Subject: Collaborative arm for our machine-tending cells

Hello,

We supply loading cells to builders of machine tools, who sell them as part of their machines. We need a six-axis collaborative robot arm that works beside the operator without a fence. We expect to take 800 a year and can pay about 13,000 euros each, without the controller.

The arm must carry 10 kg and reach 1200 mm from the shoulder axis to the wrist's bending axis. Tool and workpiece load axes four and five with up to 27 N m each, and axis six with 10 N m. Each axis should turn through 360°, at 130°/s for the first two, 180°/s for the next two and 250°/s for the last two. Repeatability should be ±0.1 mm. It runs two shifts, mostly at half speed, and the drives should last 20,000 hours.

It must notice a 100 N push at the tool, and contact on its links, through two independent channels, and then stop. The operator needs a status lamp and a resume button near the tool.

It stands upright on our floor stands, on four M12 screws in a 196 mm square. The tool face is ISO 9409-1-50-4-M6. Two air lines and a 24 V, 1 A tool connection must reach the wrist with nothing hanging outside. Our controller drives 200 V servo motors and 24 V brakes, and may draw about 1 kVA. The halls are dry and clean, so IP20 is enough.

Two fitters must be able to lift it, so please stay under 55 kg. Folded for transport, it must pass a 600 mm gap.

We understand that you machine, weld, bend sheet and assemble in house, and have regular suppliers for castings, forgings, extrusions, plastics, rubber, printed parts, heat treatment, coatings, electronics and cable sets.

Kind regards

---

## What 10 kg at full reach asks of each axis

I number the axes J1 to J6 from the base. A moment of 27 N m from 10 kg puts the load's centre 0.275 m beyond J5. I estimate the links at 9.5 kg (lower arm), 7 (elbow), 3.5 (forearm) and 5 (wrist), to be weighed later.

- J2, arm level: 98.1 N × 1.475 m = 145 N m for the load, plus 17.5 kg m × 9.81 = 172 N m for the links, 317 N m in all.
- J3: 98.1 × 0.775 + 3.4 × 9.81 = 109 N m.
- J4, with the wrist bent square and the load's centre 0.102 m to the outer side of J6, as 10 N m there allows: 3.39 kg m sideways, from the wrist's step and the load, and 3.06 kg m along J6, from J5's 30 N m, so 9.81 × √(3.39² + 3.06²) = 45 N m.
- J5: about 30 N m. J6: 10 N m.
- J1 carries no weight upright, but must swing about 37 kg m².

## Four choices that settle the layout

| Question | Chosen | Alternative | Why it loses |
|---|---|---|---|
| How the arm folds | Forearm steps back over the base, beside the lower arm | Every joint steps outward | Wrist 189 + 189 + 162 = 540 mm from J1; with half the foot, 652 mm, over the 600 mm gap |
| Reducer | Strain wave gear | Planetary, 3 arcmin backlash | 0.00087 rad × 1475 mm = 1.3 mm at the load |
| Motor | Beside a hollow gear, with a belt | Hollow motor on the axis | Without the belt's 32:18, J2 would need 1.8 times the motor torque, and a hollow brake and encoder, against the price |
| Feeling contact | Torque sensor after each gear | Motor current | 30 % drive loss at J2 is 317 / 0.7 − 317 = 136 N m, or 102 N at the tool face, 1.33 m out: as much as the push to be felt |

Forearm and lower arm in one plane would be narrower still, but J3 could not then turn through 360°.

## Six drives from four sizes

Belt and gear together are taken as 70 % efficient. The table's torque is the lesser of motor and gear.

| Axis | Motor | Belt × gear | Needed | Rated / peak, N m | Motor rpm at top speed |
|---|---|---|---|---|---|
| J1 | 400 W | 27:18 × 100 | swing | 133 / 400 | 3250 |
| J2 | 750 W | 32:18 × 120 | 317 | 356 / 802 | 4622 |
| J3 | 400 W | 27:18 × 100 | 109 | 133 / 400 | 4500 |
| J4 | 150 W | 30:24 × 100 | 45 | 42 / 107 | 3750 |
| J5 | 150 W | 30:24 × 100 | 30 | 42 / 107 | 5208 |
| J6 | 100 W | 28:20 × 100 | 10 | 31 / 70 | 5833 |

J1's peak gives 400 / 37 = 10.8 rad/s², so it reaches 130°/s in about 0.2 s. J2's brake holds 3 × 1.78 × 120 = 640 N m before losses, twice the load. It acts through the belt, so a torn belt would let the arm fall: either the belt's safety must be proven, or a brake added on the gear's input shaft.

One crossed roller bearing carries each output. J1's bears 45.3 kN × 108 / 2 = 2446 N m of tilting, against J2's peak of 802. J4's bears 669 N m against 400 from J3.

I buy the gears as component sets and make their cases, which serves the price and lets bearing, seals and sensor share one short stack. O-rings and lip seals close the grease room. A bore through the middle, which turns only with the output, is left for the cables.

## A sensor that feels twist and hardly tilt

Each sensor is a steel wheel: hub, four spokes and rim. Gauges sit on both flanks of the spokes at half height, where tilting strains them least. They form two full bridges, each with its own half of the board, supply and bus. Spokes are 4.5 to 9 mm wide. I estimate 1.0 microstrain per N m at J2 and 4.2 at J5, and under 580 MPa with torque and tilting at their peaks; both are to be tested. Such a stress needs the steel quenched and tempered, to a yield strength of about 750 MPa, and its fatigue has yet to be worked out.

## Links that are also the covers' seats

The links are hollow aluminium castings. At its J2 end the lower arm's tube is 111.6 mm across with a 6 mm wall: 802,000 N mm / 49,900 mm³ = 16 MPa, where sand-cast A356-T6 bears about 60 in fatigue. Casting and stiffness set this wall, not strength. Round openings under the covers carry the core's prints, and later admit hands, plugs and screwdrivers. IP20 allows openings under 12.5 mm, so the links meet at plain seams of up to 2.5 mm.

| Pieces | Material | Process | What it asks of the shape |
|---|---|---|---|
| Base, three housings, two arms | A356 | Sand casting, then milling | Cored rooms, 5 to 6 mm walls in housings and tubes, chills at heavy places |
| Six covers, skirt halves, forearm plate | PC-ABS | Injection moulding | 2.5 mm walls, draft, 2 mm round screw recesses |
| Joint plates, motor adapters and plates | 6061 | Milling | Flat stock, few set-ups |
| Gear cases, sleeves, motor frames, end shields, wrist collar | 6061 | Turning | Round outlines, drilled circles |
| Output hubs | 7075 | Turning | Bearing and tube seats on one axis |
| Shafts, guide tubes, intermediate rings | C45 | Turning, grinding | Seal tracks on the fast shafts and tubes at 55 HRC |
| Torque sensors | 42CrMo4 | Turning, milling | Open windows, round corners |
| Tool flange | C45 | Turning, milling, nickel plate | Blind threads |
| Brackets, connector panel, bottom cover | S235 | Laser, some bent, zinc | Flat blanks |
| Gaskets | EPDM | Die cutting | One 1 mm sheet |

At 800 a year, sand patterns cost far less than dies, and dies could not form the undercut rooms. The plastic parts need eight moulds; both skirt halves come from one.

Bought: motor kits, brakes, encoders, gear sets, bearings, seals, belts, pulleys, gauges, connectors, lamp, button and screws.

## Wires that turn with every joint

All wiring and both 3 mm air hoses run through the joint bores, in separate harnesses for base, arm and wrist, with plugs under the shoulder and elbow covers. From J2 to J5 they twist loose in PTFE liners. J5 has 275 mm of free length, so the hose twists at least 180 / 0.275 = 655°/m. At 200 V, J2 draws 4.4 A rated; AWG20 carries 11 A alone, and about half of that in a bundle.

## Building and servicing it

Each drive is stacked on the bench from its sensor up and goes into its housing whole. J4 is the exception: the forearm is closed below, so its gear is stacked in the forearm's mouth and screwed to its joint plate through the elbow's opening. The shoulder is then bolted on from below the base, and lower arm, elbow and wrist through the cover openings; harnesses and covers follow. A motor comes off with its slotted plate, which also sets the belt by ±1.5 mm.

## Verdict on each target

- **10 kg, 1200 mm:** met; 700 + 500 mm, with 12 % static margin at J2, which rests on estimated link masses and 70 % efficiency and is to be confirmed by weighing and test.
- **Wrist moments 27, 27 and 10 N m:** met; 42, 42 and 31 N m rated, with the wrist's own weight included. J4 needs 27 + 8 = 35 N m for the load asked and the wrist. In its worst pose, with J5 and J6 fully loaded at once, it would need 45 N m, which it lacks: software must bar such poses.
- **Speeds:** met, save where the 1 kVA or a gap too narrow for a hand calls for slower moves; the fastest motor turns at 5833 of its 6000 rpm. Above about 3000 rpm the motors give less than rated torque, so J2 to J5 cannot hold their full loads at full speed continuously.
- **360° an axis:** met at each joint. Software must bar poses where links or floor meet, and it alone ends the travel, as there are no hard stops. An overrun could tear phase and earth wires, so a safety function must cut the motors' power at the limits. This safe end of travel is missed: whether one encoder an axis is enough for it has to be worked out before release. Cable and hose life is to be tested, above all the hose's twist at J5.
- **±0.1 mm:** to be tested. There is no encoder on the output side.
- **100 N push, contact on links, two channels:** missed as yet; two channels are built in, but the threshold at which they stop the arm has still to be found by test. Contact close to an axis gives little torque, so the threshold must be set before release to suit the spot nearest the axis where a hand can be trapped.
- **20,000 hours:** to be tested. I estimate 25,000 for the motors' front bearings at half speed; the life of wave generators and belts must still be worked out from their makers' ratings.
- **200 V motors, 24 V brakes:** met; all six of each are bought for these voltages.
- **1 kVA:** missed at full load and speed, as J2 alone then takes 317 × 2.27 / 0.7 = 1028 W. The motors' ratings add up to 1950 W, so they must not all work at full power at once: the buyer's controller must keep the draw to 1 kVA by slowing all axes of a move alike, and whether it can is still to be asked. At full load J2 then turns at less than 130 × 1000 / 1028 = 126°/s. The limit is to be tested before release.
- **Lamp, button, air and 24 V at the wrist:** met, with wires and hoses inside the arm.
- **Four M12 on 196 mm:** met; 14 mm holes, 98 mm to each side of the middle.
- **ISO tool face:** met in threads, pin hole, recess and outside diameter. The sensor's screws make the flange 78 mm wide, 15 mm more than the standard's 63 mm, and a tool with a rim round the face would not go on. So the flange is turned down to 63 mm for 5 mm at its face, as deep as the screws' heads allow; their counterbores notch this edge in eight places. A tool's rim may be no deeper than 5 mm.
- **IP20:** met; the seams are 2.5 mm or less, against 12.5 mm.
- **Under 55 kg:** met at 47 kg.
- **600 mm gap:** met at 536 mm.
- **13,000 euros:** not costed; this is due before release. Sand castings, gear component sets, solid-shaft motors beside the axis and shared drive sizes serve it; eight moulds and six sensor sizes work against it.

One weak spot remains for the risk assessment: the folded forearm passes the lower arm with about 69 mm between them, and the shoulder cover with about 42 mm, less than the 100 mm usually kept for a hand. There the arm relies on its torque sensing. The wrist passes the shoulder cover almost as closely, and a tool may pass closer still, so longer or wider-set links would not free a hand. Working without a fence is missed at these places as yet: before release a safety function must slow the arm there until the measured force on a trapped hand stays within the limits for collaborative robots, and the speeds for it have to be found by test.

Besides the costing, five things due before release are still open, and the model has none of them: the power cut at the travel limits, the contact threshold, the slowing at narrow gaps, the safeguard against a torn belt and the 1 kVA limit.

design.py (build123d, millimetres) builds the pieces and their assembly, and ends with product, the parts list, where each made piece names the folder of its shop programs. Its other words: bodies: what moves as one, the first standing still; joins: how the copies of a body hold; joints: a tree, each at 0 in the pose drawn; couples: gears, screws, belts and cables; order: each copy with the way it comes from, and how far; show: about six seconds of the product at work; stands: false if it is held, hung or bolted down; mounted: what a wall, door or bench holds; yearly: how many are made in a year; spec: the ratings, loads, sizes and flows of such a product; drives: what moves each axis; tools: tool points with their payload; harnesses: wires and cables with their ends, holds and runs, cut to length; tolerances: datums, sizes and fits that matter, by piece. Part 1 of 4:

FILE: design.py
"""Six-axis collaborative arm: 10 kg payload, 1200 mm reach, a torque sensor in every joint."""

import functools
import math
from dataclasses import dataclass, replace

from build123d import *


# ---------------------------------------------------------------- axes
SHOULDER_Z = 275
LOWER_ARM = 700
FOREARM = 500
WRIST_X = 162
FLANGE_DROP = 130
ELBOW_Z = SHOULDER_Z + LOWER_ARM
WRIST_Z = ELBOW_Z - FOREARM
FLANGE_Z = WRIST_Z - FLANGE_DROP

# ---------------------------------------------------------------- fits and screws
SEAM = 2.5  # gap between two links
SEAM_EDGE = 1.5  # radius on both sides of it
SLIP = 0.04  # play of a pilot, taken off the spigot
LOOSE = 0.12  # the same on a large pilot in a casting
TIGHT = 0.008  # k5 on a ball bearing's journal
SLIDING = 0.01  # H6 seat of an outer ring, and g5 in a crossed roller bearing
PRESS = 0.02
PULLEY_PRESS = 0.04  # still tight in the widest H7 bore
TUBE_PRESS = 0.04
GLUE = 0.04  # play of a bonded seat
LEAD = 0.5  # lead-in chamfer
EDGE_BREAK = 0.4  # on cut edges that a hand meets
DOWEL_PLAY = 0.02  # E7, from a stock reamer, in the pieces that slide onto a pair of pressed dowels
DOWEL_POSITION = 0.02  # diameter of the zone for the axis of a dowel's hole
DRAFT = 1.5
PITCH = {2.5: 0.45, 3: 0.5, 4: 0.7, 5: 0.8, 6: 1, 8: 1.25, 10: 1.5, 12: 1.75}
TAP_LEAD = 2  # pitches of thread beyond a screw's tip
FINE = 0.75  # pitch of panel threads
CLEAR = {2.5: 2.7, 3: 3.4, 4: 4.5, 5: 5.5, 6: 6.6, 8: 9, 10: 11, 12: 14}
COUNTERBORE = {2.5: 5, 3: 6, 4: 7.5, 5: 9, 6: 10.5}
CAP_HEAD = {2.5: (4.5, 2), 3: (5.5, 2.5), 4: (7, 3), 5: (8.5, 4), 6: (10, 5), 8: (13, 6), 10: (16, 8), 12: (18, 10)}  # ISO 4762: head, key
BUTTON_HEAD = {2.5: (4.7, 1.3, 1.5), 3: (5.7, 1.65, 2), 4: (7.6, 2.2, 2.5)}  # ISO 7380: head, height, key
BEARINGS = {"6808": (40, 52, 7), "6807": (35, 47, 7), "6806": (30, 42, 7), "6805": (25, 37, 7), "6804": (20, 32, 7), "6803": (17, 26, 5),
            "6202": (15, 35, 11), "6201": (12, 32, 10), "698": (8, 19, 6), "6902": (15, 28, 7), "6901": (12, 24, 6), "688": (8, 16, 5)}
EARTH_SCREW = (4, 8)
EARTH_WASHER = (4.3, 8, 0.5)  # DIN 6798 A, as pressed flat


# ---------------------------------------------------------------- servo motors with their belt stages
@dataclass(frozen=True)
class PulleySeat:
    """A key drives the pulley, and a screw in the shaft's end clamps its hub against the front bearing."""

    key: tuple  # DIN 6885 A: width and height, length, depth in the shaft, depth in the hub
    screw: tuple  # thread, length
    washer: tuple  # bore, outside, thickness
    hub: float

    @property
    def recess(self):
        return self.screw[0] + self.washer[2]

    @property
    def thread_depth(self):
        return self.screw[1] - self.washer[2] - DRAW + TAP_LEAD * PITCH[self.screw[0]]


@dataclass(frozen=True)
class PowerSocket:
    plug: str
    amps: float  # a contact
    slot: float  # in the motor's frame
    out: float  # of the frame
    room: tuple  # for the plug: width, depth


@dataclass(frozen=True)
class Motor:
    """z = 0 is the mounting face, and the shaft points to +z."""

    name: str
    frame: float
    stator: float
    rotor: tuple  # outside, bore
    stack: float  # stator length with its end turns
    bearings: tuple  # front, rear
    seat: PulleySeat
    socket: PowerSocket
    pilot: float
    bolts: tuple  # thread, bolt circle
    brake: float  # length
    torque: float  # N m, rated
    holding: float  # N m, brake
    amps: float
    grams: tuple  # stator, rotor, brake
    teeth: tuple  # motor pulley, input shaft
    pitch: int  # of the GT3 belt
    belt: tuple  # length, width
    offset: float  # from the joint's axis
    adapter: float  # radius of the adapter round the joint's axis
    channel: float  # width of the belt channel
    feet: tuple  # thread, x and y of the adapter's screws
    dowel: float
    bridge: tuple  # the arc that parts the adapter's bridge from the motor plate: x, radius
    clamps: tuple  # x and y of the motor plate's two screws

    @property
    def wall(self):
        return BEARINGS[self.bearings[0]][2] + FRONT_LIP

    @property
    def shield(self):
        return BEARINGS[self.bearings[1]][2] + SHIELD_FLANGE

    @property
    def stator_end(self):
        return -self.wall - COIL_GAP - self.stack

    @property
    def shield_end(self):
        return self.stator_end - COIL_GAP - self.shield

    @property
    def frame_end(self):
        return self.shield_end + SHIELD_FLANGE

    @property
    def radial_z(self):
        return self.frame_end + BEARINGS[self.bearings[1]][2] / 2

    @property
    def journal(self):
        return BEARINGS[self.bearings[0]][0]

    @property
    def shaft_end(self):
        return self.journal - 1

    @property
    def pulley_end(self):
        return self.lift - 1

    @property
    def washer_z(self):
        return self.pulley_end - self.seat.recess

    @property
    def brake_circle(self):
        return self.frame - 11

    @property
    def brake_pilot(self):
        return BEARINGS[self.bearings[1]][1] - 2 * BEARING_SHOULDER

    @property
    def dowel_slip(self):
        return self.dowel + DOWEL_PLAY

    @property
    def belt_room(self):
        return self.belt[1] + 4

    @property
    def adapter_height(self):
        return self.belt_room + ROOF

    @property
    def lift(self):
        """From the mounting face to the joint plate."""
        return self.belt_room + MOTOR_PLATE

    def tip_radius(self, wheel):
        return self.teeth[wheel] * self.pitch / (2 * math.pi) - TEETH[self.pitch][0]


SHIELD_FLANGE = 3
FRONT_LIP = 2  # of the frame, before its bearing
DRAW = 0.5  # the shaft's tip and journal end so far short, so that the screw clamps the pulley
KEY_START = 1
COIL_GAP = 2
FLAT = 0.5  # depth of a driving flat
ROOF = 8.5  # of the motor adapter
MOTOR_PLATE = 9
TAKE_UP = 1.5  # the motor plate slides so far each way to set the belt
END_FLOAT = 0.1  # behind the rear bearing of an input shaft
BEARING_SHOULDER = 1.25
WAVE_SPRING = (1.4, 0.6)  # behind a motor's rear bearing: free and fitted height
WAVES = {"688": (3, 0.2, 25), "6901": (4, 0.25, 36), "6902": (4, 0.3, 36)}  # by bearing: waves, strip, N as fitted
SOCKET_ANGLE = 260  # the sockets look toward the cover
MINI_FIT = PowerSocket("Mini-Fit 2x2", amps=13, slot=12, out=7, room=(9.9, 9.2))  # with high-current contacts
MICRO_FIT = PowerSocket("Micro-Fit 2x2", amps=5, slot=10, out=5.5, room=(7.2, 6.2))
RADIAL_ANGLES = (90, 210, 330)
BRAKE_ANGLE = 30
BRAKE_GRIP = 11  # under the brake's screw heads
ENCODER = (35, 12)  # diameter, length
ENCODER_CIRCLE = 29
ENCODER_SHAFT = 6
ENCODER_GRIP = 8
ENCODER_PILOT = 24
PILOT_PLAY = 0.02  # of the brake in the end shield, and of the encoder in the brake
DOWEL = (10, 6)  # of the adapter: length, depth in the joint plate
FOOT_THREAD = {5: 8.8, 3: 7.5}  # depth of the adapter's blind threads in the joint plate
TEETH = {5: (0.57, 3.3, 1.95, 0.5, 1.9), 3: (0.38, 2, 1.15, 0.25, 1.2)}  # 5MGT and 3MGT: pitch line over the tips, groove width and depth, tip radius, belt back
SEAT_14 = PulleySeat(key=(5, 16, 3, 2.3), screw=(5, 12), washer=(5.3, 18, 2), hub=23)
SEAT_11 = PulleySeat(key=(4, 16, 2.5, 1.8), screw=(4, 10), washer=(4.3, 14, 2), hub=20)
SEAT_7 = PulleySeat(key=(2, 10, 1.2, 1), screw=(3, 8), washer=(3.2, 9, 1), hub=13)
# The belts are set to pull 340, 240, 95 and 70 N on the shafts, from the largest motor down; at half of top speed the front bearings then last 25,000 h and more
MOTOR_750 = Motor(name="750 W", frame=72, stator=66, rotor=(37, 19.5), stack=58, bearings=("6202", "6902"), seat=SEAT_14, socket=MINI_FIT, pilot=34, bolts=(5, 54), brake=28, torque=2.39, holding=3, amps=4.4, grams=(860, 330, 480),
                  teeth=(18, 32), pitch=5, belt=(230, 15), offset=51.3, adapter=46, channel=56, feet=(5, 14, 33), dowel=4, bridge=(25.5, 90), clamps=(27, 35))
MOTOR_400 = Motor(name="400 W", frame=60, stator=54, rotor=(32, 16.5), stack=48, bearings=("6201", "6901"), seat=SEAT_11, socket=MINI_FIT, pilot=28, bolts=(4, 44), brake=25, torque=1.27, holding=1.5, amps=2.5, grams=(480, 175, 310),
                  teeth=(18, 27), pitch=5, belt=(205, 15), offset=45.7, adapter=46, channel=50, feet=(5, 14, 33), dowel=4, bridge=(24.5, 130), clamps=(29, 32))
MOTOR_100 = Motor(name="100 W", frame=40, stator=36, rotor=(19, 10.5), stack=32, bearings=("698", "688"), seat=SEAT_7, socket=MICRO_FIT, pilot=18, bolts=(3, 27), brake=16, torque=0.32, holding=0.45, amps=0.9, grams=(145, 45, 95),
                  teeth=(20, 28), pitch=3, belt=(144, 6), offset=35.8, adapter=32, channel=36, feet=(3, 9, 22), dowel=3, bridge=(18.5, 52), clamps=(21, 22))
MOTOR_150 = replace(MOTOR_100, name="150 W", frame=46, stator=42, rotor=(23.5, 10.5), torque=0.48, holding=0.6, amps=1.4, grams=(195, 75, 125), teeth=(24, 30), belt=(150, 6), offset=34.4, clamps=(20.5, 23.5))


# ---------------------------------------------------------------- torque sensors
@dataclass(frozen=True)
class SensorBoard:
    outside: float
    bore: float
    circle: float  # of its two screws, and of the dowels in the sensor's hub


@dataclass(frozen=True)
class Sensor:
    """Hub, four slender spokes and rim; with the link's web behind it."""

    rim: tuple  # outside, inside
    hub: float
    thick: float
    spoke: tuple  # width, how far it runs on into the rim between two slots
    corner: float  # of the windows
    rim_bolts: tuple  # thread, circle, count, first angle
    web: tuple  # thickness, opening
    board: SensorBoard
    from_gear: bool = False  # the rim's screws go in from the gear's side, into threads of the web

    @property
    def slot_end(self):
        """Its centre, along and across the spoke."""
        return self.rim[1] / 2 + self.spoke[1] - self.corner, self.spoke[0] / 2 + self.corner

    @property
    def pad(self):
        return self.rim_bolts[1] + COUNTERBORE[self.rim_bolts[0]]


LARGE_BOARD, SMALL_BOARD = SensorBoard(68, 30, 48), SensorBoard(52, 18, 30)
# From J1 to J6 a gauge sees 0.9, 1.0, 1.8, 3.0, 4.2 and 6.6 microstrain for each N m. The spokes also carry the tilting moment: both peaks at once give under 580 MPa
SENSOR_132 = Sensor(rim=(132, 106), hub=72, thick=18, spoke=(8, 3), corner=3, rim_bolts=(6, 119, 12, 15), web=(10, 100), board=LARGE_BOARD)
SENSOR_124 = Sensor(rim=(124, 100), hub=70, thick=15.5, spoke=(9, 4), corner=2.5, rim_bolts=(6, 112, 12, 15), web=(10, 88), board=LARGE_BOARD)
SENSOR_97 = Sensor(rim=(97, 76), hub=55, thick=14.5, spoke=(6, 3.5), corner=2, rim_bolts=(5, 86, 12, 15), web=(10, 74), board=LARGE_BOARD)
SENSOR_90 = Sensor(rim=(90, 70), hub=48, thick=14, spoke=(4.5, 2), corner=2, rim_bolts=(4, 80, 12, 15), web=(9, 66), board=SMALL_BOARD, from_gear=True)
SENSOR_80 = Sensor(rim=(80, 59), hub=38, thick=9.5, spoke=(5.5, 2), corner=2, rim_bolts=(4, 68, 8, 22.5), web=(9, 58), board=SMALL_BOARD)
SENSOR_78 = replace(SENSOR_80, rim=(78, 59), thick=8.5, spoke=(4.5, 2))
RELIEF = 0.5  # the spokes lie so far under both faces, and touch neither ring nor web
GAUGE = (3.5, 3, 0.2)
SPIGOT = 1.5  # height of a pilot
REGISTER = 2  # depth of a pilot's recess
BOARD = 1.6  # thickness
BOARD_LIFT = 3
GAUGE_PADS = (45, 2.6)  # degrees from a spoke to the pads of its gauge, and their distance from the board's edge
SHEET = 3  # harness brackets: thickness and bend radius
TONGUE = (12, 16, 6)  # width, width of its head, from the tie to its end
TIE_HEIGHT = 26
WRIST_TIE_HEIGHT = 54  # J5's gear is short, so its tie stands further off


# ---------------------------------------------------------------- output bearings and strain wave gears
@dataclass(frozen=True)
class Roller:
    """Crossed roller bearing of the RB series with its own seals; the lip seal in the fixed sleeve is the second."""

    bore: float
    outside: float
    width: float
    pitch: float
    static: float  # kN
    grams: float
    seal: tuple  # shaft, bore, width
    screws: tuple  # of the fixed sleeve: thread, count
    nip: float  # gap between output hub and intermediate ring before the screws draw it shut, which clamps the inner ring with 30 to 60 kN

    @property
    def name(self):
        return f"{self.bore}{self.width}"

    @property
    def bolts(self):
        thread, count = self.screws
        return thread, self.outside + 2 * thread + 1, count, 0

    @property
    def case(self):
        return 2 * self.bolts[1] - self.outside

    @property
    def sleeve(self):
        return self.seal[2] + SEAL_STOP

    @property
    def ring(self):
        return self.sleeve + 1.5


RB_9016 = Roller(90, 130, 16, pitch=108, static=45.3, grams=750, seal=(100, 120, 8), screws=(4, 12), nip=0.2)
RB_8016 = Roller(80, 120, 16, pitch=98, static=42.1, grams=700, seal=(90, 110, 8), screws=(4, 12), nip=0.15)
RB_6013 = Roller(60, 90, 13, pitch=74, static=24.3, grams=300, seal=(65, 80, 8), screws=(4, 8), nip=0.12)
RB_5013 = Roller(50, 80, 13, pitch=64, static=20.9, grams=270, seal=(55, 70, 8), screws=(3, 12), nip=0.1)
RB_3510 = Roller(35, 60, 10, pitch=46.5, static=9.1, grams=130, seal=(40, 50, 4), screws=(3, 6), nip=0.08)
SEAL_STOP = 1.5
SLEEVE_GAP = 0.25  # between fixed sleeve and gear case, so that the screws press the outer ring, which may be 0.1 narrow
FLUTES = (72.5, range(15, 360, 30), 5)  # in the case and sleeve of J1, which overhang its plate's screws: radius, angles, half-width


@dataclass(frozen=True)
class Circlip:
    """DIN 471 ring before a wave generator, which the loaded gear draws into its cup."""

    groove: tuple  # diameter, width
    thick: float
    back: float  # radial width
    lug: tuple  # radial width, hole
    nose: float  # of the input shaft, beyond the wave generator


CIRCLIPS = {  # by shaft
    40: Circlip(groove=(37.5, 1.85), thick=1.75, back=4.4, lug=(6, 2.5), nose=6),
    36: Circlip(groove=(34, 1.85), thick=1.75, back=4, lug=(5.6, 2.5), nose=6),
    26: Circlip(groove=(24.9, 1.3), thick=1.2, back=3.1, lug=(4.5, 2), nose=4.5),
    22: Circlip(groove=(21, 1.3), thick=1.2, back=2.8, lug=(4.2, 2), nose=4.5),
}


@dataclass(frozen=True)
class Gear:
    """Cup-type component set in a case of the maker's, with its bearing and sensor. z = 0 is the joint plate's outer face, and the output points to +z."""

    name: str
    ratio: int
    outside: float
    spline: float  # width of the circular spline
    cup: tuple  # diameter, length
    bolts: tuple  # of the circular spline: thread, circle, count, first angle
    bolt_length: float
    hub_bolts: tuple  # from inside the cup, through output hub and intermediate ring, into the sensor
    pilot: float  # of the sensor
    bearings: tuple  # of the input shaft: front, rear
    seals: tuple  # inside and outside the input shaft, each: shaft, bore, width
    tube: tuple  # cable guide: outside, inside
    torque: tuple  # N m: rated, start and stop
    grams: tuple  # circular spline, flexspline, wave generator
    motor: Motor
    roller: Roller
    sensor: Sensor
    collar: float = 4  # of the output hub, between the cup and the bearing

    @property
    def spline_end(self):
        return self.spline - SPIGOT

    @property
    def cam_end(self):
        return self.spline_end + REGISTER

    @property
    def cam_bore(self):
        return self.seals[1][0] - 2

    @property
    def circlip(self):
        return CIRCLIPS[self.cam_bore]

    @property
    def shaft_end(self):
        return self.cam_end + self.circlip.nose

    @property
    def pulley_bore(self):
        return BEARINGS[self.bearings[1]][0] + 2

    @property
    def length(self):
        """To the front of the crossed roller bearing."""
        return self.cup[1] + self.collar + self.roller.width

    @property
    def face(self):
        """Where the next link is bolted on."""
        return self.length + self.roller.ring + self.sensor.thick

    @property
    def web_back(self):
        return self.face + self.sensor.web[0]

    @property
    def back(self):
        """The top of the adapter's bridge."""
        return -PLATE - self.motor.adapter_height

    @property
    def tube_start(self):
        return self.back + sum(LINER) + 0.2


PLATE_RIM = 10  # the edge of a joint plate that shows beside the seam
PLATE = PLATE_RIM + 2.5
PLATE_LEAD = 0.7  # chamfer on its spigot
CAM_START = 1
RING_SPIGOT = 3  # of the intermediate ring, in the bearing's bore
DOWEL_DEPTH = 5  # in the output hub and in the sensor
LINER = (0.4, 0.8)  # wall, reach of its flares
LINER_PLAY = 0.1
MOUTH_CHAMFERS = (0.3, 1)  # at both ends of the cables' bore: in the guide tube, in the sensor
TUBE_SEAT = 9  # depth of the guide tube in the output hub
GEAR_40 = Gear("40", 120, outside=135, spline=17, cup=(102, 43), bolts=(6, 120, 16, 11.25), bolt_length=35, hub_bolts=(10, 50, 8, 22.5), pilot=33, bearings=("6808", "6807"), seals=((28, 35, 4), (42, 52, 4)),
               tube=(28, 26), torque=(382, 802), grams=(760, 190, 790), motor=MOTOR_750, roller=RB_8016, sensor=SENSOR_124, collar=5)
GEAR_32 = Gear("32", 100, outside=110, spline=14, cup=(82, 36), bolts=(5, 100, 16, 11.25), bolt_length=30, hub_bolts=(8, 40, 8, 22.5), pilot=27, bearings=("6807", "6806"), seals=((24, 32, 4), (38, 48, 4)),
               tube=(24, 22), torque=(178, 433), grams=(430, 105, 405), motor=MOTOR_400, roller=RB_6013, sensor=SENSOR_97)
GEAR_20 = Gear("20", 100, outside=70, spline=7.5, cup=(51, 23), bolts=(3, 62, 16, 11.25), bolt_length=25, hub_bolts=(5, 25, 8, 22.5), pilot=17, bearings=("6805", "6804"), seals=((16, 22, 3), (28, 35, 4)),
               tube=(16, 14.4), torque=(52, 107), grams=(100, 30, 70), motor=MOTOR_150, roller=RB_3510, sensor=SENSOR_80)
GEAR_17 = Gear("17", 100, outside=60, spline=6.5, cup=(43, 20), bolts=(3, 54, 16, 11.25), bolt_length=20, hub_bolts=(4, 20.5, 8, 22.5), pilot=13, bearings=("6804", "6803"), seals=((12, 18, 3), (24, 32, 4)),
               tube=(12, 10.4), torque=(31, 70), grams=(65, 20, 45), motor=MOTOR_100, roller=RB_3510, sensor=SENSOR_78)
BASE_GEAR = replace(GEAR_32, roller=RB_9016, sensor=SENSOR_132)
FOREARM_GEAR = replace(GEAR_20, roller=RB_5013, sensor=SENSOR_90, collar=5)


# ---------------------------------------------------------------- joints
@dataclass(frozen=True)
class Joint:
    name: str
    gear: Gear
    plate: str
    centre: tuple  # where its axis crosses its neighbour's
    reach: float  # from there to the joint plate's outer face
    out: tuple  # toward the output
    side: tuple  # toward the motor
    neck: tuple  # egg-shaped: radius, reach and radius of the tip over the motor
    screws: tuple  # plate to housing: thread, count, first angle
    mark: float  # angle of the zero mark
    housing: str
    output: str

    def plane(self, origin=(0, 0, 0)):
        return Plane(Vector(self.centre) + Vector(self.out) * self.reach - Vector(origin), x_dir=self.side, z_dir=self.out)

    @property
    def hidden(self):
        """A round plate that lies inside its housing."""
        return len(self.neck) == 1

    @property
    def outline(self):
        return (self.neck[0] - LOOSE / 2,) if self.hidden else self.neck

    @property
    def mouth(self):
        motor = self.gear.motor
        return self.neck[0] - MOUTH[0], motor.offset + motor.frame / 2 + 2, motor.frame / 2 + 2

    @property
    def screw_spots(self):
        _, count, first = self.screws
        radius = self.neck[0] - (5 if self.hidden else MOUTH[0] / 2)
        return [polar(radius, first + k * (360 - 2 * first) / (count - 1)) for k in range(count)]


MOUTH = (13, 14)  # flange inside a housing's neck: width, depth
PLATE_SCREW = 16  # length
PLATE_THREAD = 12.5  # depth
FLANGE = (78, 27, 16)  # tool flange: diameter, length, floor
SHOULDER, ELBOW, WRIST = (0, 0, SHOULDER_Z), (0, 0, ELBOW_Z), (WRIST_X, 0, WRIST_Z)
DOWN, LEFT = (0, 0, -1), (-1, 0, 0)
J1 = Joint("J1", BASE_GEAR, "Base joint plate", SHOULDER, 107, DOWN, (0, -1, 0), (78.5, 88, 50), (5, 10, 45), 270, "shoulder", "base")
J2 = Joint("J2", GEAR_40, "Shoulder joint plate", SHOULDER, 106, LEFT, (0, 1, 0), (80, 95, 46), (5, 10, 45), 180, "shoulder", "lower arm")
J3 = Joint("J3", GEAR_32, "Elbow joint plate", ELBOW, 97, LEFT, (0, 1, 0), (69.5, 83, 42), (5, 10, 45), 180, "elbow", "lower arm")
J4 = Joint("J4", FOREARM_GEAR, "Forearm joint plate", ELBOW, 107, DOWN, (0, -1, 0), (56.5, 64.5, 38), (4, 10, 50), 270, "elbow", "forearm")
J5 = Joint("J5", GEAR_20, J4.plate, WRIST, 97, LEFT, (0, 0, 1), J4.neck, J4.screws, J4.mark, "wrist", "forearm")
J6 = Joint("J6", GEAR_17, "Flange joint plate", WRIST, FLANGE_DROP - FLANGE[1] - GEAR_17.face, DOWN, (1, 0, 0), (49,), (4, 6, 50), 0, "wrist", "flange")
JOINTS = (J1, J2, J3, J4, J5, J6)
LINED = (J2, J3, J4, J5)  # the cables twist loose in their bores
MARK = (2, 6, 0.6)  # zero marks: cutter, length, depth
SECOND_MARK = 315  # on the edge of the forearm joint plate


# ---------------------------------------------------------------- covers
@dataclass(frozen=True)
class Rim:
    """The round opening under a cover."""

    name: str
    centre: tuple
    lean: float  # of its axis, from +z toward +x
    lift: float  # from the centre to the casting's face
    radius: float
    height: float  # of the cover
    wall: float  # of the casting
    screws: tuple  # count, first angle
    pocket: float  # radius of a screw's recess

    def plane(self, origin=(0, 0, 0)):
        across, up = polar(1, self.lean)
        return Plane(Vector(self.centre) - Vector(origin), x_dir=(across, 0, -up), z_dir=(up, 0, across)).offset(self.lift)

    @property
    def bolts(self):
        return 3, 2 * (self.radius - 7), *self.screws


def ball_rim(name, centre, ball, lean, lift, wall, pocket):
    return Rim(name, centre, lean, lift, math.sqrt(ball**2 - (lift + GASKET) ** 2), ball - lift - GASKET, wall, (4, 45), pocket)


GASKET = 0.8  # as squeezed, from 1 mm sheet
GASKET_SHEET = 1
SHELL = 2.5  # wall of the mouldings
SHELL_CORNER = SHELL / 2  # radius of their inside corners
RECESS_WALL = 2  # round a screw's recess: thinner, so that the shell doesn't sink over it
RIM_LAND = 0.6  # a dome's edge ends so thick
GATE = (9, 1.25, 0.35)  # under a cover's rim, on +x: width, how far it laps the rim, room round its vestige in the gasket
COVER_THREAD = 8  # depth of the cover screws' threads
LOWER_HUB, UPPER_HUB, FOREARM_HUB = 79.5, 68.5, 55  # radii of the ball-ended hubs
SHOULDER_RIM = Rim("Shoulder cover", SHOULDER, 45, 34.5, 105.5, 58.5, 5, (6, 30), 9)
ELBOW_RIM = Rim("Elbow cover", ELBOW, 45, 23, 101, 53, 5, (6, 30), 9)
WRIST_RIM = Rim("Wrist cover", (WRIST_X + 1.5, 0, WRIST_Z + 40), 30, 0, 83, 104, 5, (3, 30), 7)
LOWER_RIM = ball_rim("Lower cap", (-218, 0, SHOULDER_Z), LOWER_HUB, -105, 20, 6, 6)
UPPER_RIM = ball_rim("Upper cap", (-203.5, 0, ELBOW_Z), UPPER_HUB, -75, 27.5, 4.5, 5.5)
FOREARM_RIM = ball_rim("Forearm cap", (-12.5, 0, WRIST_Z), FOREARM_HUB, -105, 21.5, 4.5, 4.5)
WRIST_CONE = [(0, 0, 83, 83), (13, -1.5, 80, 81.5), (30, -5.5, 71, 78), (48, -10.5, 60.5, 72.5), (66, -14.5, 50.5, 63.5), (80, -17, 42, 53), (91, -18.5, 33, 41.5), (99, -19, 22.5, 28), (104, -18, 11.5, 14)]  # height, x, half-widths
LAMP_X = WRIST_CONE[-1][1]
PANEL_THREAD = 10  # of the lamp and the button
BUTTON_SEAT = Plane((42.3, 0, 56.4), x_dir=(0, 1, 0), z_dir=(math.sin(math.radians(52)), 0, math.cos(math.radians(52))))
BUTTON_SEAT_D = 20
PLUG = (16, 22)  # in the elbow cover: hole, head
EARTH_LUG = (16, 6.5, 1)  # cast inside a housing's rim: from the edge, half-width, depth of its bright face
EARTH_FACE, EARTH_THREAD = 20, 9  # diameter, depth
EARTH_LUGS = {SHOULDER_RIM: 0, ELBOW_RIM: 0, WRIST_RIM: 210}  # angles

# ---------------------------------------------------------------- castings
WALL = 5
CORE_WASH = 0.2  # the forearm's core is made so much smaller
SHOULDER_BOWL, ELBOW_BOWL, WRIST_BOWL = 108, 66, 42  # depths of the bowls under the covers
SHOULDER_BLEND, ELBOW_BLEND, WRIST_BLEND, ARM_BLEND = 20, 22, 22, 22
NOSE = (49.5, -101.5)  # wrist nose: radius, end
NOSE_EDGE = 49.8  # radius where it is faced off
NOSE_BORE = (45, 40.5)  # radii at its end and under the joint plate
NOSE_THREAD = 10  # depth of the J6 plate's threads
WRIST_BULGE = [(51, -74), (53.5, -60), (62.5, -43), (68.5, -20), (66, 5), (50, 40), (30, 70)]  # radius, z
ARM_X = -189
ARM_TUBE = (55.8, 44.6)  # radii at J2 and J3
FOREARM_TUBE = (34.5, 56.5)  # radii at J5 and at the J4 seam
FOREARM_ORIGIN = (0, 0, WRIST_Z)
FOREARM_TOP = FOREARM - J4.reach - SEAM
HUB_BORE = {"J2": 73, "J3": 62.5, "J4": 48.5, "J5": 49.5}  # radii
HATCH = Plane((-27, 0, 255), x_dir=(0, 0, 1), z_dir=LEFT)
HATCH_LENGTH = 100
HATCH_CORNER = 5
HATCH_SCREWS = [(along, side * across) for along, across in ((-25, 32), (25, 35)) for side in (1, -1)]

# ---------------------------------------------------------------- base
FOOT = (224, 14.5, 14)  # width, thickness, corner radius
ANCHOR = 98  # M12 on a square of 196
ANCHOR_SEAT = (26, 14)  # spot face: diameter, height
ANCHOR_GRIP = ANCHOR_SEAT[1] + 2.5  # the bolts are drawn to where they enter the floor plate
FOOT_DOWELS = [(-107, 0), (107, 0)]  # 6 H7
BASE_TOP = 91.5
BASE_DECK = 11  # thickness of its top
BASE_BOSS = 76  # radius of the boss under the J1 sensor
BASE_NECK = (195, 95, 48)  # width, corner radius, radius of the full front left corner
BASE_WALL = 13
SCOOP = 17
BASE_ROOM = FOOT[0] - 2 * BASE_WALL - 4  # width of the opening in the foot
FLOOR_SHEET = (2, 5, 2)  # it keeps J1's cable loop in: thickness, height of its seats, gap all round
FLOOR_BOLTS = (4, 230, 4, 45)
FLOOR_EARS = (6, 20, 8)  # half-width and length of their seats, depth of their threads
BASE_NOTCH = (19, -95.5, 6, 12)  # notch under the skirt's rim: x, y, width, depth
BOX = (144, 150, 104)  # connector box: width, back face, height
BOX_DRAFT = 1.2
WINDOW = (114, 70, 53)  # width, height, z of its middle
PANEL = (136, 94, 4)
PANEL_PLANE = Plane((0, BOX[1], WINDOW[2]), x_dir=(-1, 0, 0), z_dir=(0, 1, 0))
PANEL_SCREWS = [(x, y) for x in (-62, 62) for y in (-41, 41)]
SOCKET_AT = (0, -16)  # size 16B bulkhead housing: cut-out 86 x 35, holes 103 x 32
SOCKET_CUT = (86, 35)
SOCKET_HOLES = (103, 32)
SOCKET_MODULES = {"power": (15, 16), "socket": (-15, 4)}  # the double module for the phases, and the two for the rest: x, amps a contact
SOCKET_SCREWS = [(SOCKET_AT[0] + x * SOCKET_HOLES[0] / 2, SOCKET_AT[1] + y * SOCKET_HOLES[1] / 2) for x in (-1, 1) for y in (-1, 1)]
AIR_INLETS = [(51, 14), (51, 28)]
EARTH_AT = (-50, 10)
JUNCTION = (54, 22, 1.6)
JUNCTION_AT = (18, 22)
JUNCTION_HOLES = [(-23, 0), (23, 0)]
BATTERY_AT = (-31, 25)
BATTERY_LIFT = 19
SKIRT = [(98.5, 0), (80.5, 51), (79.7, J1.plane().origin.Z - SEAM - BASE_TOP)]  # radius, height
SKIRT_LIP = 3  # wall at its top edge, so that the inside leans over 3 degrees where the mould's halves shut
SKIRT_SCREWS = (92.5, (12, 90, 168))  # radius, angles on one half
SKIRT_MARK = 3  # depth of J1's fixed zero mark, a notch where the halves meet

# ---------------------------------------------------------------- wrist end
TOOL_BOLTS = (6, 50, 4, 45)  # ISO 9409-1-50-4-M6
TOOL_THREAD = 10.5  # depth: these holes and the pin's are blind
TOOL_PIN = (6, 8)  # diameter, depth
PLUG_TROUGH = (56, 18, 7)  # in the flange's floor, between the tool's threads, for the sensor's plugs: length, width, its own floor
CLOCK_PIN = (3, 8, 5.5)  # one clocks the flange on the sensor, and one the collar on the flange: diameter, length, depth in the flange
FLANGE_DOWEL = polar(SENSOR_78.rim_bolts[1] / 2, 45)  # in the frame of J6
TOOL_RECESS = (31.5, 4)
TOOL_SPIGOT = (63, 5)  # the standard's outside: diameter, length down to the heads of the sensor's screws
COLLAR = (6, 27.3, 46, 49, 8)  # from and to above the flange face, radii there, floor
COLLAR_SCREWS = (45, 135)
OUTLET = Plane((0, 70, -20), x_dir=(-1, 0, 0), z_dir=(0, 1, 0))  # pad for tool signals and air behind the wrist
OUTLETS = [(-14, 0), (0, 0), (14, 0)]
PORT_THREAD = 8


# ---------------------------------------------------------------- sketches and features
ON_FLOOR = (Align.CENTER, Align.CENTER, Align.MIN)


def polar(radius, angle):
    return radius * math.cos(math.radians(angle)), radius * math.sin(math.radians(angle))


def spots(bolts):
    _, circle, count, first = bolts
    return [polar(circle / 2, first + k * 360 / count) for k in range(count)]


def chamfered(corners):
    """Points (radius, z) of a turned outline; a corner's third number is its chamfer."""
    points = []
    for k, (r, z, *size) in enumerate(corners):
        for other in (corners[k - 1], corners[(k + 1) % len(corners)]) if size else [None]:
            share = size[0] / math.dist((r, z), other[:2]) if size else 0
            points.append((r + share * (other[0] - r), z + share * (other[1] - z)) if size else (r, z))
    return points


def half_section(corners):
    with BuildSketch(Plane.XZ) as sketch:
        with BuildLine():
            Polyline(chamfered(corners), close=True)
        make_face()
    return sketch.sketch


def ring_section(bore, outside, start, end):
    return half_section([(bore / 2, start), (outside / 2, start), (outside / 2, end), (bore / 2, end)])


def egg(radius, tip=None, tip_radius=None):
    """A circle about the axis, drawn out along +x to a smaller one."""
    with BuildSketch() as sketch:
        if tip is None:
            Circle(radius)
        else:
            angle = math.degrees(math.acos((radius - tip_radius) / (tip - tip_radius)))
            (x0, y0), (x1, y1) = polar(radius, angle), polar(tip_radius, angle)
            x1 += tip - tip_radius
            with BuildLine():
                ThreePointArc((x0, y0), (-radius, 0), (x0, -y0))
                Line((x0, -y0), (x1, -y1))
                ThreePointArc((x1, -y1), (tip, 0), (x1, y1))
                Line((x1, y1), (x0, y0))
            make_face()
    return sketch.sketch


def holes(points, diameter, start, end, plane=Plane.XY, mode=Mode.SUBTRACT):
    """Holes along the plane's z."""
    with Locations(plane.offset(min(start, end))), Locations(*points):
        Cylinder(diameter / 2, abs(end - start), align=ON_FLOOR, mode=mode)


def stock_length(longest):
    return max(length for length in (6, 8, 10, 12, 16, 20, 25, 30, 35, 40, 45, 50, 55, 60, 70, 80) if length <= longest)


def pilot_depth(thread, depth):
    return depth + 3 * PITCH[thread]


def blind_threads(points, thread, depth, plane):
    """Tapped holes that go down from the plane."""
    holes(points, thread, 0, -depth, plane)
    holes(points, thread - PITCH[thread], 0, -pilot_depth(thread, depth), plane)


def pin_hole(diameter, depth, plane):
    """Reamed and blind, down from the plane's origin."""
    holes([(0, 0)], diameter, 0, -depth, plane)
    holes([(0, 0)], diameter - 0.2, 0, -depth - 1, plane)


def face_off(plane, radius):
    """Takes away what stands above the plane."""
    holes([(0, 0)], 2 * radius, 0, 100, plane)


def outline_on(shape, plane):
    """The outer edge of the shape's face that lies in the plane."""
    return min(shape.faces().filter_by(plane), key=lambda face: abs(plane.to_local_coords(face.center()).Z)).outer_wire()


def break_edges(shape, *planes):
    chamfer({edge for plane in planes for edge in outline_on(shape, plane).edges()}, EDGE_BREAK)


def mark_spot(radius, angle):
    return polar(radius + MARK[0] / 2 - MARK[2], angle)


def shaft_flat(diameter, start, end):
    with Locations((diameter / 2 - FLAT, 0, start)):
        Box(2, diameter, end - start, align=(Align.MIN, Align.CENTER, Align.MIN), mode=Mode.SUBTRACT)


def d_bore(diameter):
    with BuildSketch() as sketch:
        Circle(diameter / 2)
        with Locations((diameter / 2 - FLAT, 0)):
            Rectangle(2, diameter, align=(Align.MIN, Align.CENTER), mode=Mode.SUBTRACT)
    return sketch.sketch


def radial(angle, radius, z):
    """A plane that looks outward from a round piece."""
    return Plane((*polar(radius, angle), z), x_dir=(*polar(1, angle + 90), 0), z_dir=(*polar(1, angle), 0))


def notches(radius, angles, half_width, length=30):
    """Round-ended slots that run outward from a bolt circle."""
    with BuildSketch() as sketch:
        for angle in angles:
            with Locations(polar(radius + length / 2, angle)):
                SlotCenterToCenter(length, 2 * half_width, rotation=angle)
    return sketch.sketch


def rim_notches(rim, half_width):
    _, circle, count, first = rim.bolts
    return notches(circle / 2, [first + k * 360 / count for k in range(count)], half_width)


# ---------------------------------------------------------------- joint housings
def neck_body(joint, wall=0, past=0):
    """From outside the seam to the axes' crossing; with a wall, the room behind the mouth's flange."""
    start = -PLATE_RIM - MOUTH[1] if wall else 24
    with BuildPart() as neck:
        extrude(joint.plane(joint.centre).offset(start) * egg(*(size - wall for size in joint.neck)), joint.reach + start + past, dir=-Vector(joint.out))
    return neck.part


def bowl_body(rim, origin, depth, wall=0):
    with BuildPart() as bowl:
        with BuildSketch(Plane.XZ):
            with BuildLine():
                EllipticalCenterArc((0, 0), rim.radius - wall, depth - wall, start_angle=-90, arc_size=90)
                Polyline((rim.radius - wall, 0), (rim.radius - wall, 70), (0, 70), (0, wall - depth))
            make_face()
        revolve(axis=Axis.Z)
    return rim.plane(origin).location * bowl.part


def nose_body(wall=0):
    bulge = [(r - wall, z + wall / 5) for r, z in WRIST_BULGE]
    with BuildPart() as nose:
        with BuildSketch(Plane.XZ):
            with BuildLine():
                Polyline(bulge[-1], (0, bulge[-1][1]), (0, NOSE[1] - 6), (NOSE[0] - wall, NOSE[1] - 6), bulge[0])
                Spline(bulge, tangents=((bulge[0][0] - NOSE[0] + wall, bulge[0][1] - NOSE[1] + 6), (-3, 4)))
            make_face()
        revolve(axis=Axis.Z)
        if wall:
            face_off(J6.plane(WRIST).offset(-REGISTER), 70)
    return nose.part


def blended(bodies, radius):
    with BuildPart() as skin:
        add(bodies)
        fillet(new_edges(*bodies, combined=skin.part), radius)
    return skin.part


def cover_bosses(rim, origin):
    """Cut from a casting's room, they leave metal for the cover's screws."""
    extrude(rim.plane(origin).offset(-13) * rim_notches(rim, 4.5), 20, mode=Mode.SUBTRACT)


def earth_lug(rim, origin=(0, 0, 0)):
    """The face under a housing's earth screw; x points outward."""
    return Plane(rim.plane(origin).location * Rot(0, 0, EARTH_LUGS[rim]) * Pos(rim.radius - EARTH_LUG[0], 0, -EARTH_LUG[2]))


def housing_room(rim, origin, bodies):
    with BuildPart() as room:
        add(bodies)
        cover_bosses(rim, origin)
        extrude(earth_lug(rim, origin).offset(-13) * notches(0, [0], EARTH_LUG[1]), 20, mode=Mode.SUBTRACT)
    return room.part


@functools.cache
def shoulder_bodies():
    """Skin and room."""
    bodies = lambda wall: [neck_body(J1, wall), neck_body(J2, wall), bowl_body(SHOULDER_RIM, SHOULDER, SHOULDER_BOWL, wall)]
    return blended(bodies(0), SHOULDER_BLEND), housing_room(SHOULDER_RIM, SHOULDER, bodies(WALL))


@functools.cache
def elbow_bodies():
    bodies = lambda wall: [neck_body(J4, wall, 5), neck_body(J3, wall, 10), bowl_body(ELBOW_RIM, ELBOW, ELBOW_BOWL, wall)]
    return blended(bodies(0), ELBOW_BLEND), housing_room(ELBOW_RIM, ELBOW, bodies(WALL))


@functools.cache
def wrist_bodies():
    bodies = lambda wall: [nose_body(wall), neck_body(J5, wall, -5), bowl_body(WRIST_RIM, WRIST, WRIST_BOWL, wall)]
    return blended(bodies(0), WRIST_BLEND), housing_room(WRIST_RIM, WRIST, bodies(WALL))


def cover_seat(rim, origin):
    face_off(rim.plane(origin), rim.radius + 8)
    blind_threads(spots(rim.bolts), 3, COVER_THREAD, rim.plane(origin))
    if rim in EARTH_LUGS:
        holes([(0, 0)], EARTH_FACE, 0, 5, earth_lug(rim, origin))
        blind_threads([(0, 0)], EARTH_SCREW[0], EARTH_THREAD, earth_lug(rim, origin))


def plate_seat(joint):
    """The face for a joint plate, with an egg-shaped mouth that centres and clocks it."""
    seat = joint.plane(joint.centre).offset(-PLATE_RIM)
    face_off(seat, joint.neck[1] + 3)
    extrude(seat * egg(*joint.mouth), MOUTH[1] + 1, dir=-seat.z_dir, mode=Mode.SUBTRACT)
    loft([seat.offset(z) * egg(*(size + LEAD + z for size in joint.mouth)) for z in (-2 * LEAD, LEAD)], ruled=True, mode=Mode.SUBTRACT)
    blind_threads(joint.screw_spots, joint.screws[0], PLATE_THREAD, seat)


def joint_housing(bodies, rim, joints):
    with BuildPart() as housing:
        add(bodies[0])
        add(bodies[1], mode=Mode.SUBTRACT)
        cover_seat(rim, rim.centre)
        for joint in joints:
            plate_seat(joint)
    return housing.part


def make_shoulder_housing():
    return joint_housing(shoulder_bodies(), SHOULDER_RIM, (J1, J2))


def make_elbow_housing():
    return joint_housing(elbow_bodies(), ELBOW_RIM, (J3, J4))


def outlet_pad(stock=0):
    with BuildPart() as pad:
        with BuildSketch(OUTLET.offset(-9)):
            SlotOverall(50, 22)
        extrude(amount=9 + stock, taper=15)
        if not stock:
            break_edges(pad.part, OUTLET)
    return pad.part


def nose_bore(stock=0):
    """The bore of the nose, and the register of the J6 plate above it."""
    seat, wide, narrow = -J6.reach + stock, NOSE_BORE[0], NOSE_BORE[1] - stock
    register = [] if stock else [(J6.neck[0], seat), (J6.neck[0], seat + 4)]
    return half_section([(0, NOSE[1] - 8), (wide, NOSE[1] - 8), (wide, -J6.reach - 20), (NOSE_BORE[1], -J6.reach - 13), *([(narrow, -J6.reach - 13)] if stock else []), (narrow, seat + (4 if stock else 0)), *register, (0, seat + 4)])


def make_wrist_housing():
    skin, room = wrist_bodies()
    with BuildPart() as housing:
        add([skin, outlet_pad()])
        add(room, mode=Mode.SUBTRACT)
        cover_seat(WRIST_RIM, WRIST)
        plate_seat(J5)
        face_off(Plane((0, 0, NOSE[1]), z_dir=DOWN), 60)
        revolve(nose_bore(), Axis.Z, mode=Mode.SUBTRACT)
        revolve(half_section([(NOSE_EDGE - EDGE_BREAK - 1, NOSE[1] - 1), (NOSE_EDGE + 1, NOSE[1] - 1), (NOSE_EDGE + 1, NOSE[1] + EDGE_BREAK + 1)]), Axis.Z, mode=Mode.SUBTRACT)
        blind_threads(J6.screw_spots, J6.screws[0], NOSE_THREAD, Plane.XY.offset(-J6.reach))
        holes(OUTLETS, PORT_THREAD, 0, -14, OUTLET)
        holes([mark_spot(NOSE[0] + 0.4, 270)], MARK[0], NOSE[1], NOSE[1] + MARK[1])
    return housing.part


# ---------------------------------------------------------------- arms
def hub_body(rim, joint, origin, radius):
    """A barrel that ends in a ball; it runs on past the seam."""
    plane = joint.plane(origin)
    ball = joint.plane().to_local_coords(Vector(rim.centre)).Z
    with BuildPart() as hub:
        with BuildSketch(Plane(plane.origin, x_dir=LEFT, z_dir=(0, 0, 1))):
            with BuildLine():
                Polyline((ball, radius), (-15, radius), (-15, 0), (ball + radius, 0))
                CenterArc((ball, 0), radius, 0, 90)
            make_face()
        revolve(axis=Axis(plane.origin, LEFT))
    return hub.part


def hub_web(joint, origin, radius, stock=0):
    """Cut from a casting's room, it leaves the barrel round the reducer, the web and the pad for the screws."""
    gear, plane = joint.gear, joint.plane(origin)
    holes([(0, 0)], 2 * radius, -30, gear.web_back - 1, plane)
    holes([(0, 0)], gear.sensor.pad, 0, gear.web_back + stock, plane)


WEB_EARTHS = {"J1": 150, "J2": 330, "J5": 90}  # angles of the earth screws of base, lower arm and forearm


def web_earth(joint):
    return polar(joint.gear.sensor.rim_bolts[1] / 2, WEB_EARTHS[joint.name])


def sensor_seat(joint, origin):
    """The web's opening, the sensor's register and its screw holes."""
    gear, sensor, plane = joint.gear, joint.gear.sensor, joint.plane(origin)
    radius, mouth, back, thread = sensor.rim[0] / 2, gear.face - REGISTER, gear.web_back, sensor.rim_bolts[0]
    barrel = [(HUB_BORE[joint.name], 0), (HUB_BORE[joint.name], mouth), (radius, mouth)] if joint.name in HUB_BORE else [(radius, 0)]
    pocket = [(0, 0), *barrel, (radius, gear.face), (sensor.web[1] / 2, gear.face), (sensor.web[1] / 2, back + 1), (0, back + 1)]
    revolve(plane.location * half_section(pocket), Axis(plane.origin, plane.z_dir), mode=Mode.SUBTRACT)
    holes(spots(sensor.rim_bolts), thread if sensor.from_gear else CLEAR[thread], gear.face, back, plane)
    if joint.name in WEB_EARTHS:
        holes([web_earth(joint)], EARTH_SCREW[0], gear.face, back, plane)


def hub_end(joint, origin, radius, mark):
    plane = joint.plane(origin)
    holes([(0, 0)], 2 * radius + 8, -20, SEAM, plane)
    end = plane.offset(SEAM).origin
    fillet([edge for edge in edges().filter_by(GeomType.CIRCLE) if abs(edge.radius - radius) + (edge.arc_center - end).length < 0.01], SEAM_EDGE)
    holes([mark_spot(radius, mark)], MARK[0], SEAM, SEAM + MARK[1], plane)
    sensor_seat(joint, origin)


def arm_tube(x, radii, length, wall=0, past=0):
    with BuildPart() as tube:
        with Locations((x, 0, 0)):
            Cone(radii[0] - wall, radii[1] - wall + (radii[1] - radii[0]) * past / length, length + past, align=ON_FLOOR)
    return tube.part


LOWER_ARM_HUBS = ((LOWER_RIM, J2, LOWER_HUB), (UPPER_RIM, J3, UPPER_HUB))


@functools.cache
def lower_arm_bodies(stock=0):
    skin = blended([hub_body(rim, joint, SHOULDER, radius) for rim, joint, radius in LOWER_ARM_HUBS] + [arm_tube(ARM_X, ARM_TUBE, LOWER_ARM)], ARM_BLEND)
    with BuildPart() as room:
        add(arm_tube(ARM_X, ARM_TUBE, LOWER_ARM, WALL + 1))
        for rim, joint, radius in LOWER_ARM_HUBS:
            add(hub_body(rim, joint, SHOULDER, radius - rim.wall))
            hub_web(joint, SHOULDER, radius - 0.5, stock)
            cover_bosses(rim, SHOULDER)
    return skin, room.part


def make_lower_arm():
    skin, room = lower_arm_bodies()
    with BuildPart() as arm:
        add(skin)
        add(room, mode=Mode.SUBTRACT)
        for rim, joint, radius in LOWER_ARM_HUBS:
            cover_seat(rim, SHOULDER)
            hub_end(joint, SHOULDER, radius, joint.mark)
    return arm.part


@functools.cache
def forearm_bodies(stock=0):
    skin = blended([hub_body(FOREARM_RIM, J5, FOREARM_ORIGIN, FOREARM_HUB), arm_tube(0, FOREARM_TUBE, FOREARM_TOP, past=5)], ARM_BLEND)
    wash = CORE_WASH if stock else 0
    with BuildPart() as room:
        add([arm_tube(0, FOREARM_TUBE, FOREARM_TOP, WALL + wash), hub_body(FOREARM_RIM, J5, FOREARM_ORIGIN, FOREARM_HUB - FOREARM_RIM.wall - wash)])
        hub_web(J5, FOREARM_ORIGIN, FOREARM_HUB - 0.5, stock)
        hub_web(J4, FOREARM_ORIGIN, FOREARM_TUBE[1], stock)
        cover_bosses(FOREARM_RIM, FOREARM_ORIGIN)
        with BuildSketch(HATCH.offset(-12)):  # bosses for the plate's screws
            with Locations(*[(x, y + math.copysign(10, y)) for x, y in HATCH_SCREWS]):
                SlotCenterToCenter(20, 9, rotation=90)
        extrude(amount=30, mode=Mode.SUBTRACT)
    return skin, room.part


def hatch_cut(length):
    with BuildPart() as cut:
        with BuildSketch(Plane.XZ):
            RectangleRounded(length, 40, HATCH_CORNER, align=(Align.CENTER, Align.MIN))
        extrude(amount=60, both=True)
    return cut.part


def make_forearm():
    skin, room = forearm_bodies()
    with BuildPart() as arm:
        add(skin)
        add(room, mode=Mode.SUBTRACT)
        cover_seat(FOREARM_RIM, FOREARM_ORIGIN)
        hub_end(J5, FOREARM_ORIGIN, FOREARM_HUB, J5.mark)
        hub_end(J4, FOREARM_ORIGIN, FOREARM_TUBE[1], J4.mark)
        add(HATCH.location * hatch_cut(HATCH_LENGTH), mode=Mode.SUBTRACT)
        blind_threads(HATCH_SCREWS, 3, COVER_THREAD - 1, HATCH)
    return arm.part


# ---------------------------------------------------------------- base
def base_section(z, width, corner, full_corner):
    with BuildSketch(Plane.XY.offset(z)) as section:
        square = Rectangle(width, width)
        full = square.vertices().sort_by_distance((-width, -width))[0]
        fillet([v for v in section.vertices() if Vector(v) != Vector(full)], corner)
        fillet(section.vertices().sort_by_distance((-width, -width))[0], full_corner)
    return section.sketch


def corner_scoops(z, radius):
    with BuildSketch(Plane.XY.offset(z)) as scoops:
        with GridLocations(2 * (ANCHOR - radius + 40), 2 * (ANCHOR - radius + 40), 2, 2):
            RectangleRounded(80, 80, radius)
    return scoops.sketch


def connector_box(wall, back, floor):
    with BuildPart() as box:
        with BuildSketch(Plane.YZ):
            Polygon((50, floor), (back + 5, floor), (back + 5, BOX[2] - wall), (118 + wall / 2, BOX[2] - wall), (102 + wall / 2, 88 - wall), (50, 88 - wall), align=None)
        extrude(amount=BOX[0], both=True)
        with BuildSketch(Plane.XY.offset(floor)):
            with Locations((0, back)):
                Rectangle(BOX[0] - 2 * wall, 90, align=(Align.CENTER, Align.MAX))
        extrude(amount=BOX[2] - floor + 5, taper=BOX_DRAFT, mode=Mode.INTERSECT)
    return box.part

@functools.cache
def base_bodies(stock=0):
    width, thick, corner = FOOT
    ceiling, neck = BASE_TOP - BASE_DECK, base_section(BASE_TOP - EDGE_BREAK, *BASE_NECK)
    with BuildPart() as skin:
        extrude(base_section(-stock, width, corner, corner), thick + stock, taper=DRAFT)
        loft([base_section(thick, width - 2, corner, corner), neck], ruled=True)
        extrude(neck, EDGE_BREAK + stock, taper=DRAFT if stock else 45)
        extrude(corner_scoops(thick, SCOOP), 90, taper=-DRAFT, mode=Mode.SUBTRACT)
        add(connector_box(0, BOX[1] + 4, -stock))
    with BuildPart() as room:
        loft([base_section(-5, BASE_ROOM, corner, corner), base_section(thick, BASE_ROOM, corner, corner),
              base_section(ceiling, BASE_NECK[0] - 2 * BASE_WALL + 2, BASE_NECK[1] - BASE_WALL, BASE_NECK[2] - BASE_WALL)], ruled=True)
        extrude(corner_scoops(-5, SCOOP + BASE_WALL), 100, mode=Mode.SUBTRACT)
        add(connector_box(BASE_WALL, BOX[1] - BASE_WALL, -5))
        hub_web(J1, (0, 0, 0), BASE_BOSS, stock)
        with Locations((0, 0, ceiling - 20)), PolarLocations(BASE_BOSS + 30, 4, 45):  # ribs under the top
            Box(70, 7, 30, align=ON_FLOOR, mode=Mode.SUBTRACT)
    return skin.part, room.part


def base_window(length):
    with BuildPart() as window:
        with BuildSketch(PANEL_PLANE.offset(-15)):
            RectangleRounded(*WINDOW[:2], 4)
        extrude(amount=15 + length)
    return window.part


def skirt_spots():
    return [polar(SKIRT_SCREWS[0], half + angle) for half in (0, 180) for angle in SKIRT_SCREWS[1]]


ANCHORS = [(x, y) for x in (-ANCHOR, ANCHOR) for y in (-ANCHOR, ANCHOR)]


def floor_ears(play=0):
    half_width, length, _ = FLOOR_EARS
    return notches(FLOOR_BOLTS[1] / 2 - length, range(FLOOR_BOLTS[3], 360, 90), half_width - play, length)


def floor_blank():
    gap = FLOOR_SHEET[2]
    with BuildSketch() as blank:
        Rectangle(BASE_ROOM - 2 * gap, BASE_ROOM - 2 * gap)
        RectangleRounded(BOX[0] - 2 * (BASE_WALL + gap), BOX[1] - BASE_WALL - gap, 3, align=(Align.CENTER, Align.MIN))
        add(corner_scoops(0, SCOOP + BASE_WALL + gap), mode=Mode.SUBTRACT)
        add(floor_ears(0.5))
        with Locations(*spots(FLOOR_BOLTS)):
            Circle(CLEAR[FLOOR_BOLTS[0]] / 2, mode=Mode.SUBTRACT)
    return blank.sketch


def make_bottom_cover():
    with BuildPart() as cover:
        extrude(floor_blank(), FLOOR_SHEET[0])
    return cover.part


def make_base():
    skin, room = base_bodies()
    with BuildPart() as base:
        add(skin)
        add([room, base_window(10)], mode=Mode.SUBTRACT)
        face_off(PANEL_PLANE, 120)
        break_edges(base.part, Plane.XY, PANEL_PLANE)
        sensor_seat(J1, (0, 0, 0))
        holes(ANCHORS, CLEAR[12], 0, FOOT[1])
        holes(ANCHORS, ANCHOR_SEAT[0], ANCHOR_SEAT[1], FOOT[1] + 1)
        holes(FOOT_DOWELS, 6, 0, 7)
        holes(FOOT_DOWELS, 5.8, 0, 8)
        blind_threads(skirt_spots(), 3, COVER_THREAD, Plane.XY.offset(BASE_TOP))
        blind_threads(PANEL_SCREWS, 4, 8, PANEL_PLANE)
        extrude(floor_ears(), FLOOR_SHEET[1], mode=Mode.SUBTRACT)
        blind_threads(spots(FLOOR_BOLTS), FLOOR_BOLTS[0], FLOOR_EARS[2], Plane((0, 0, FLOOR_SHEET[1]), x_dir=(1, 0, 0), z_dir=DOWN))
        with BuildSketch(Plane.XY.offset(BASE_TOP)):
            with Locations((BASE_NOTCH[0], BASE_NOTCH[1] - 5)):
                SlotCenterToCenter(10, BASE_NOTCH[2], rotation=90)
        extrude(amount=-BASE_NOTCH[3], mode=Mode.SUBTRACT)
    return base.part


# ---------------------------------------------------------------- mouldings: each is an outer body less its room
def moulding(bodies):
    with BuildPart() as shell:
        add(bodies[0])
        add(bodies[1], mode=Mode.SUBTRACT)
    return shell.part


def recess_pins(sketch, height):
    with BuildPart() as pins:
        extrude(Plane.XY.offset(SHELL) * sketch, height, taper=-DRAFT)
        fillet(pins.edges().group_by(Axis.Z)[0], SHELL_CORNER)
    return pins.part


def screw_recesses(sketch, points, height):
    add(recess_pins(sketch, height), mode=Mode.SUBTRACT)
    holes(points, CLEAR[3], 0, SHELL)


def recess_backs(sketch, height):
    """Cut from a moulding's room, they leave the walls round the recesses, which run into the shell with a radius."""
    extrude(Plane.XY.offset(-2) * sketch, height + 2, taper=-DRAFT, mode=Mode.SUBTRACT)
    fillet([edge for edge in edges(Select.NEW) if edge.center().Z > 0.01], SHELL_CORNER)


def dome_section(rim, wall):
    edge, rise = rim.radius - RIM_LAND * math.tan(math.radians(DRAFT)), rim.height - RIM_LAND
    ball = (edge**2 + rise**2) / (2 * rise)
    foot = [(math.sqrt((ball - wall) ** 2 - (ball - rim.height) ** 2), 0)] if wall else [(rim.radius, 0), (edge, RIM_LAND)]
    with BuildSketch(Plane.XZ) as section:
        with BuildLine():
            Polyline((0, rim.height - wall), (0, 0), *foot)
            RadiusArc(foot[-1], (0, rim.height - wall), wall - ball)
        make_face()
    return section.sketch


@functools.cache
def dome_bodies(rim):
    with BuildPart() as outer:
        revolve(dome_section(rim, 0), Axis.Z)
        screw_recesses(rim_notches(rim, rim.pocket), spots(rim.bolts), rim.height)
        if rim is ELBOW_RIM:
            holes([(0, 0)], PLUG[0], rim.height - 2 * SHELL, rim.height + 1)
    with BuildPart() as room:
        revolve(dome_section(rim, SHELL), Axis.Z)
        recess_backs(rim_notches(rim, rim.pocket + RECESS_WALL), rim.height)
    return outer.part, room.part


def make_dome(rim):
    return moulding(dome_bodies(rim))
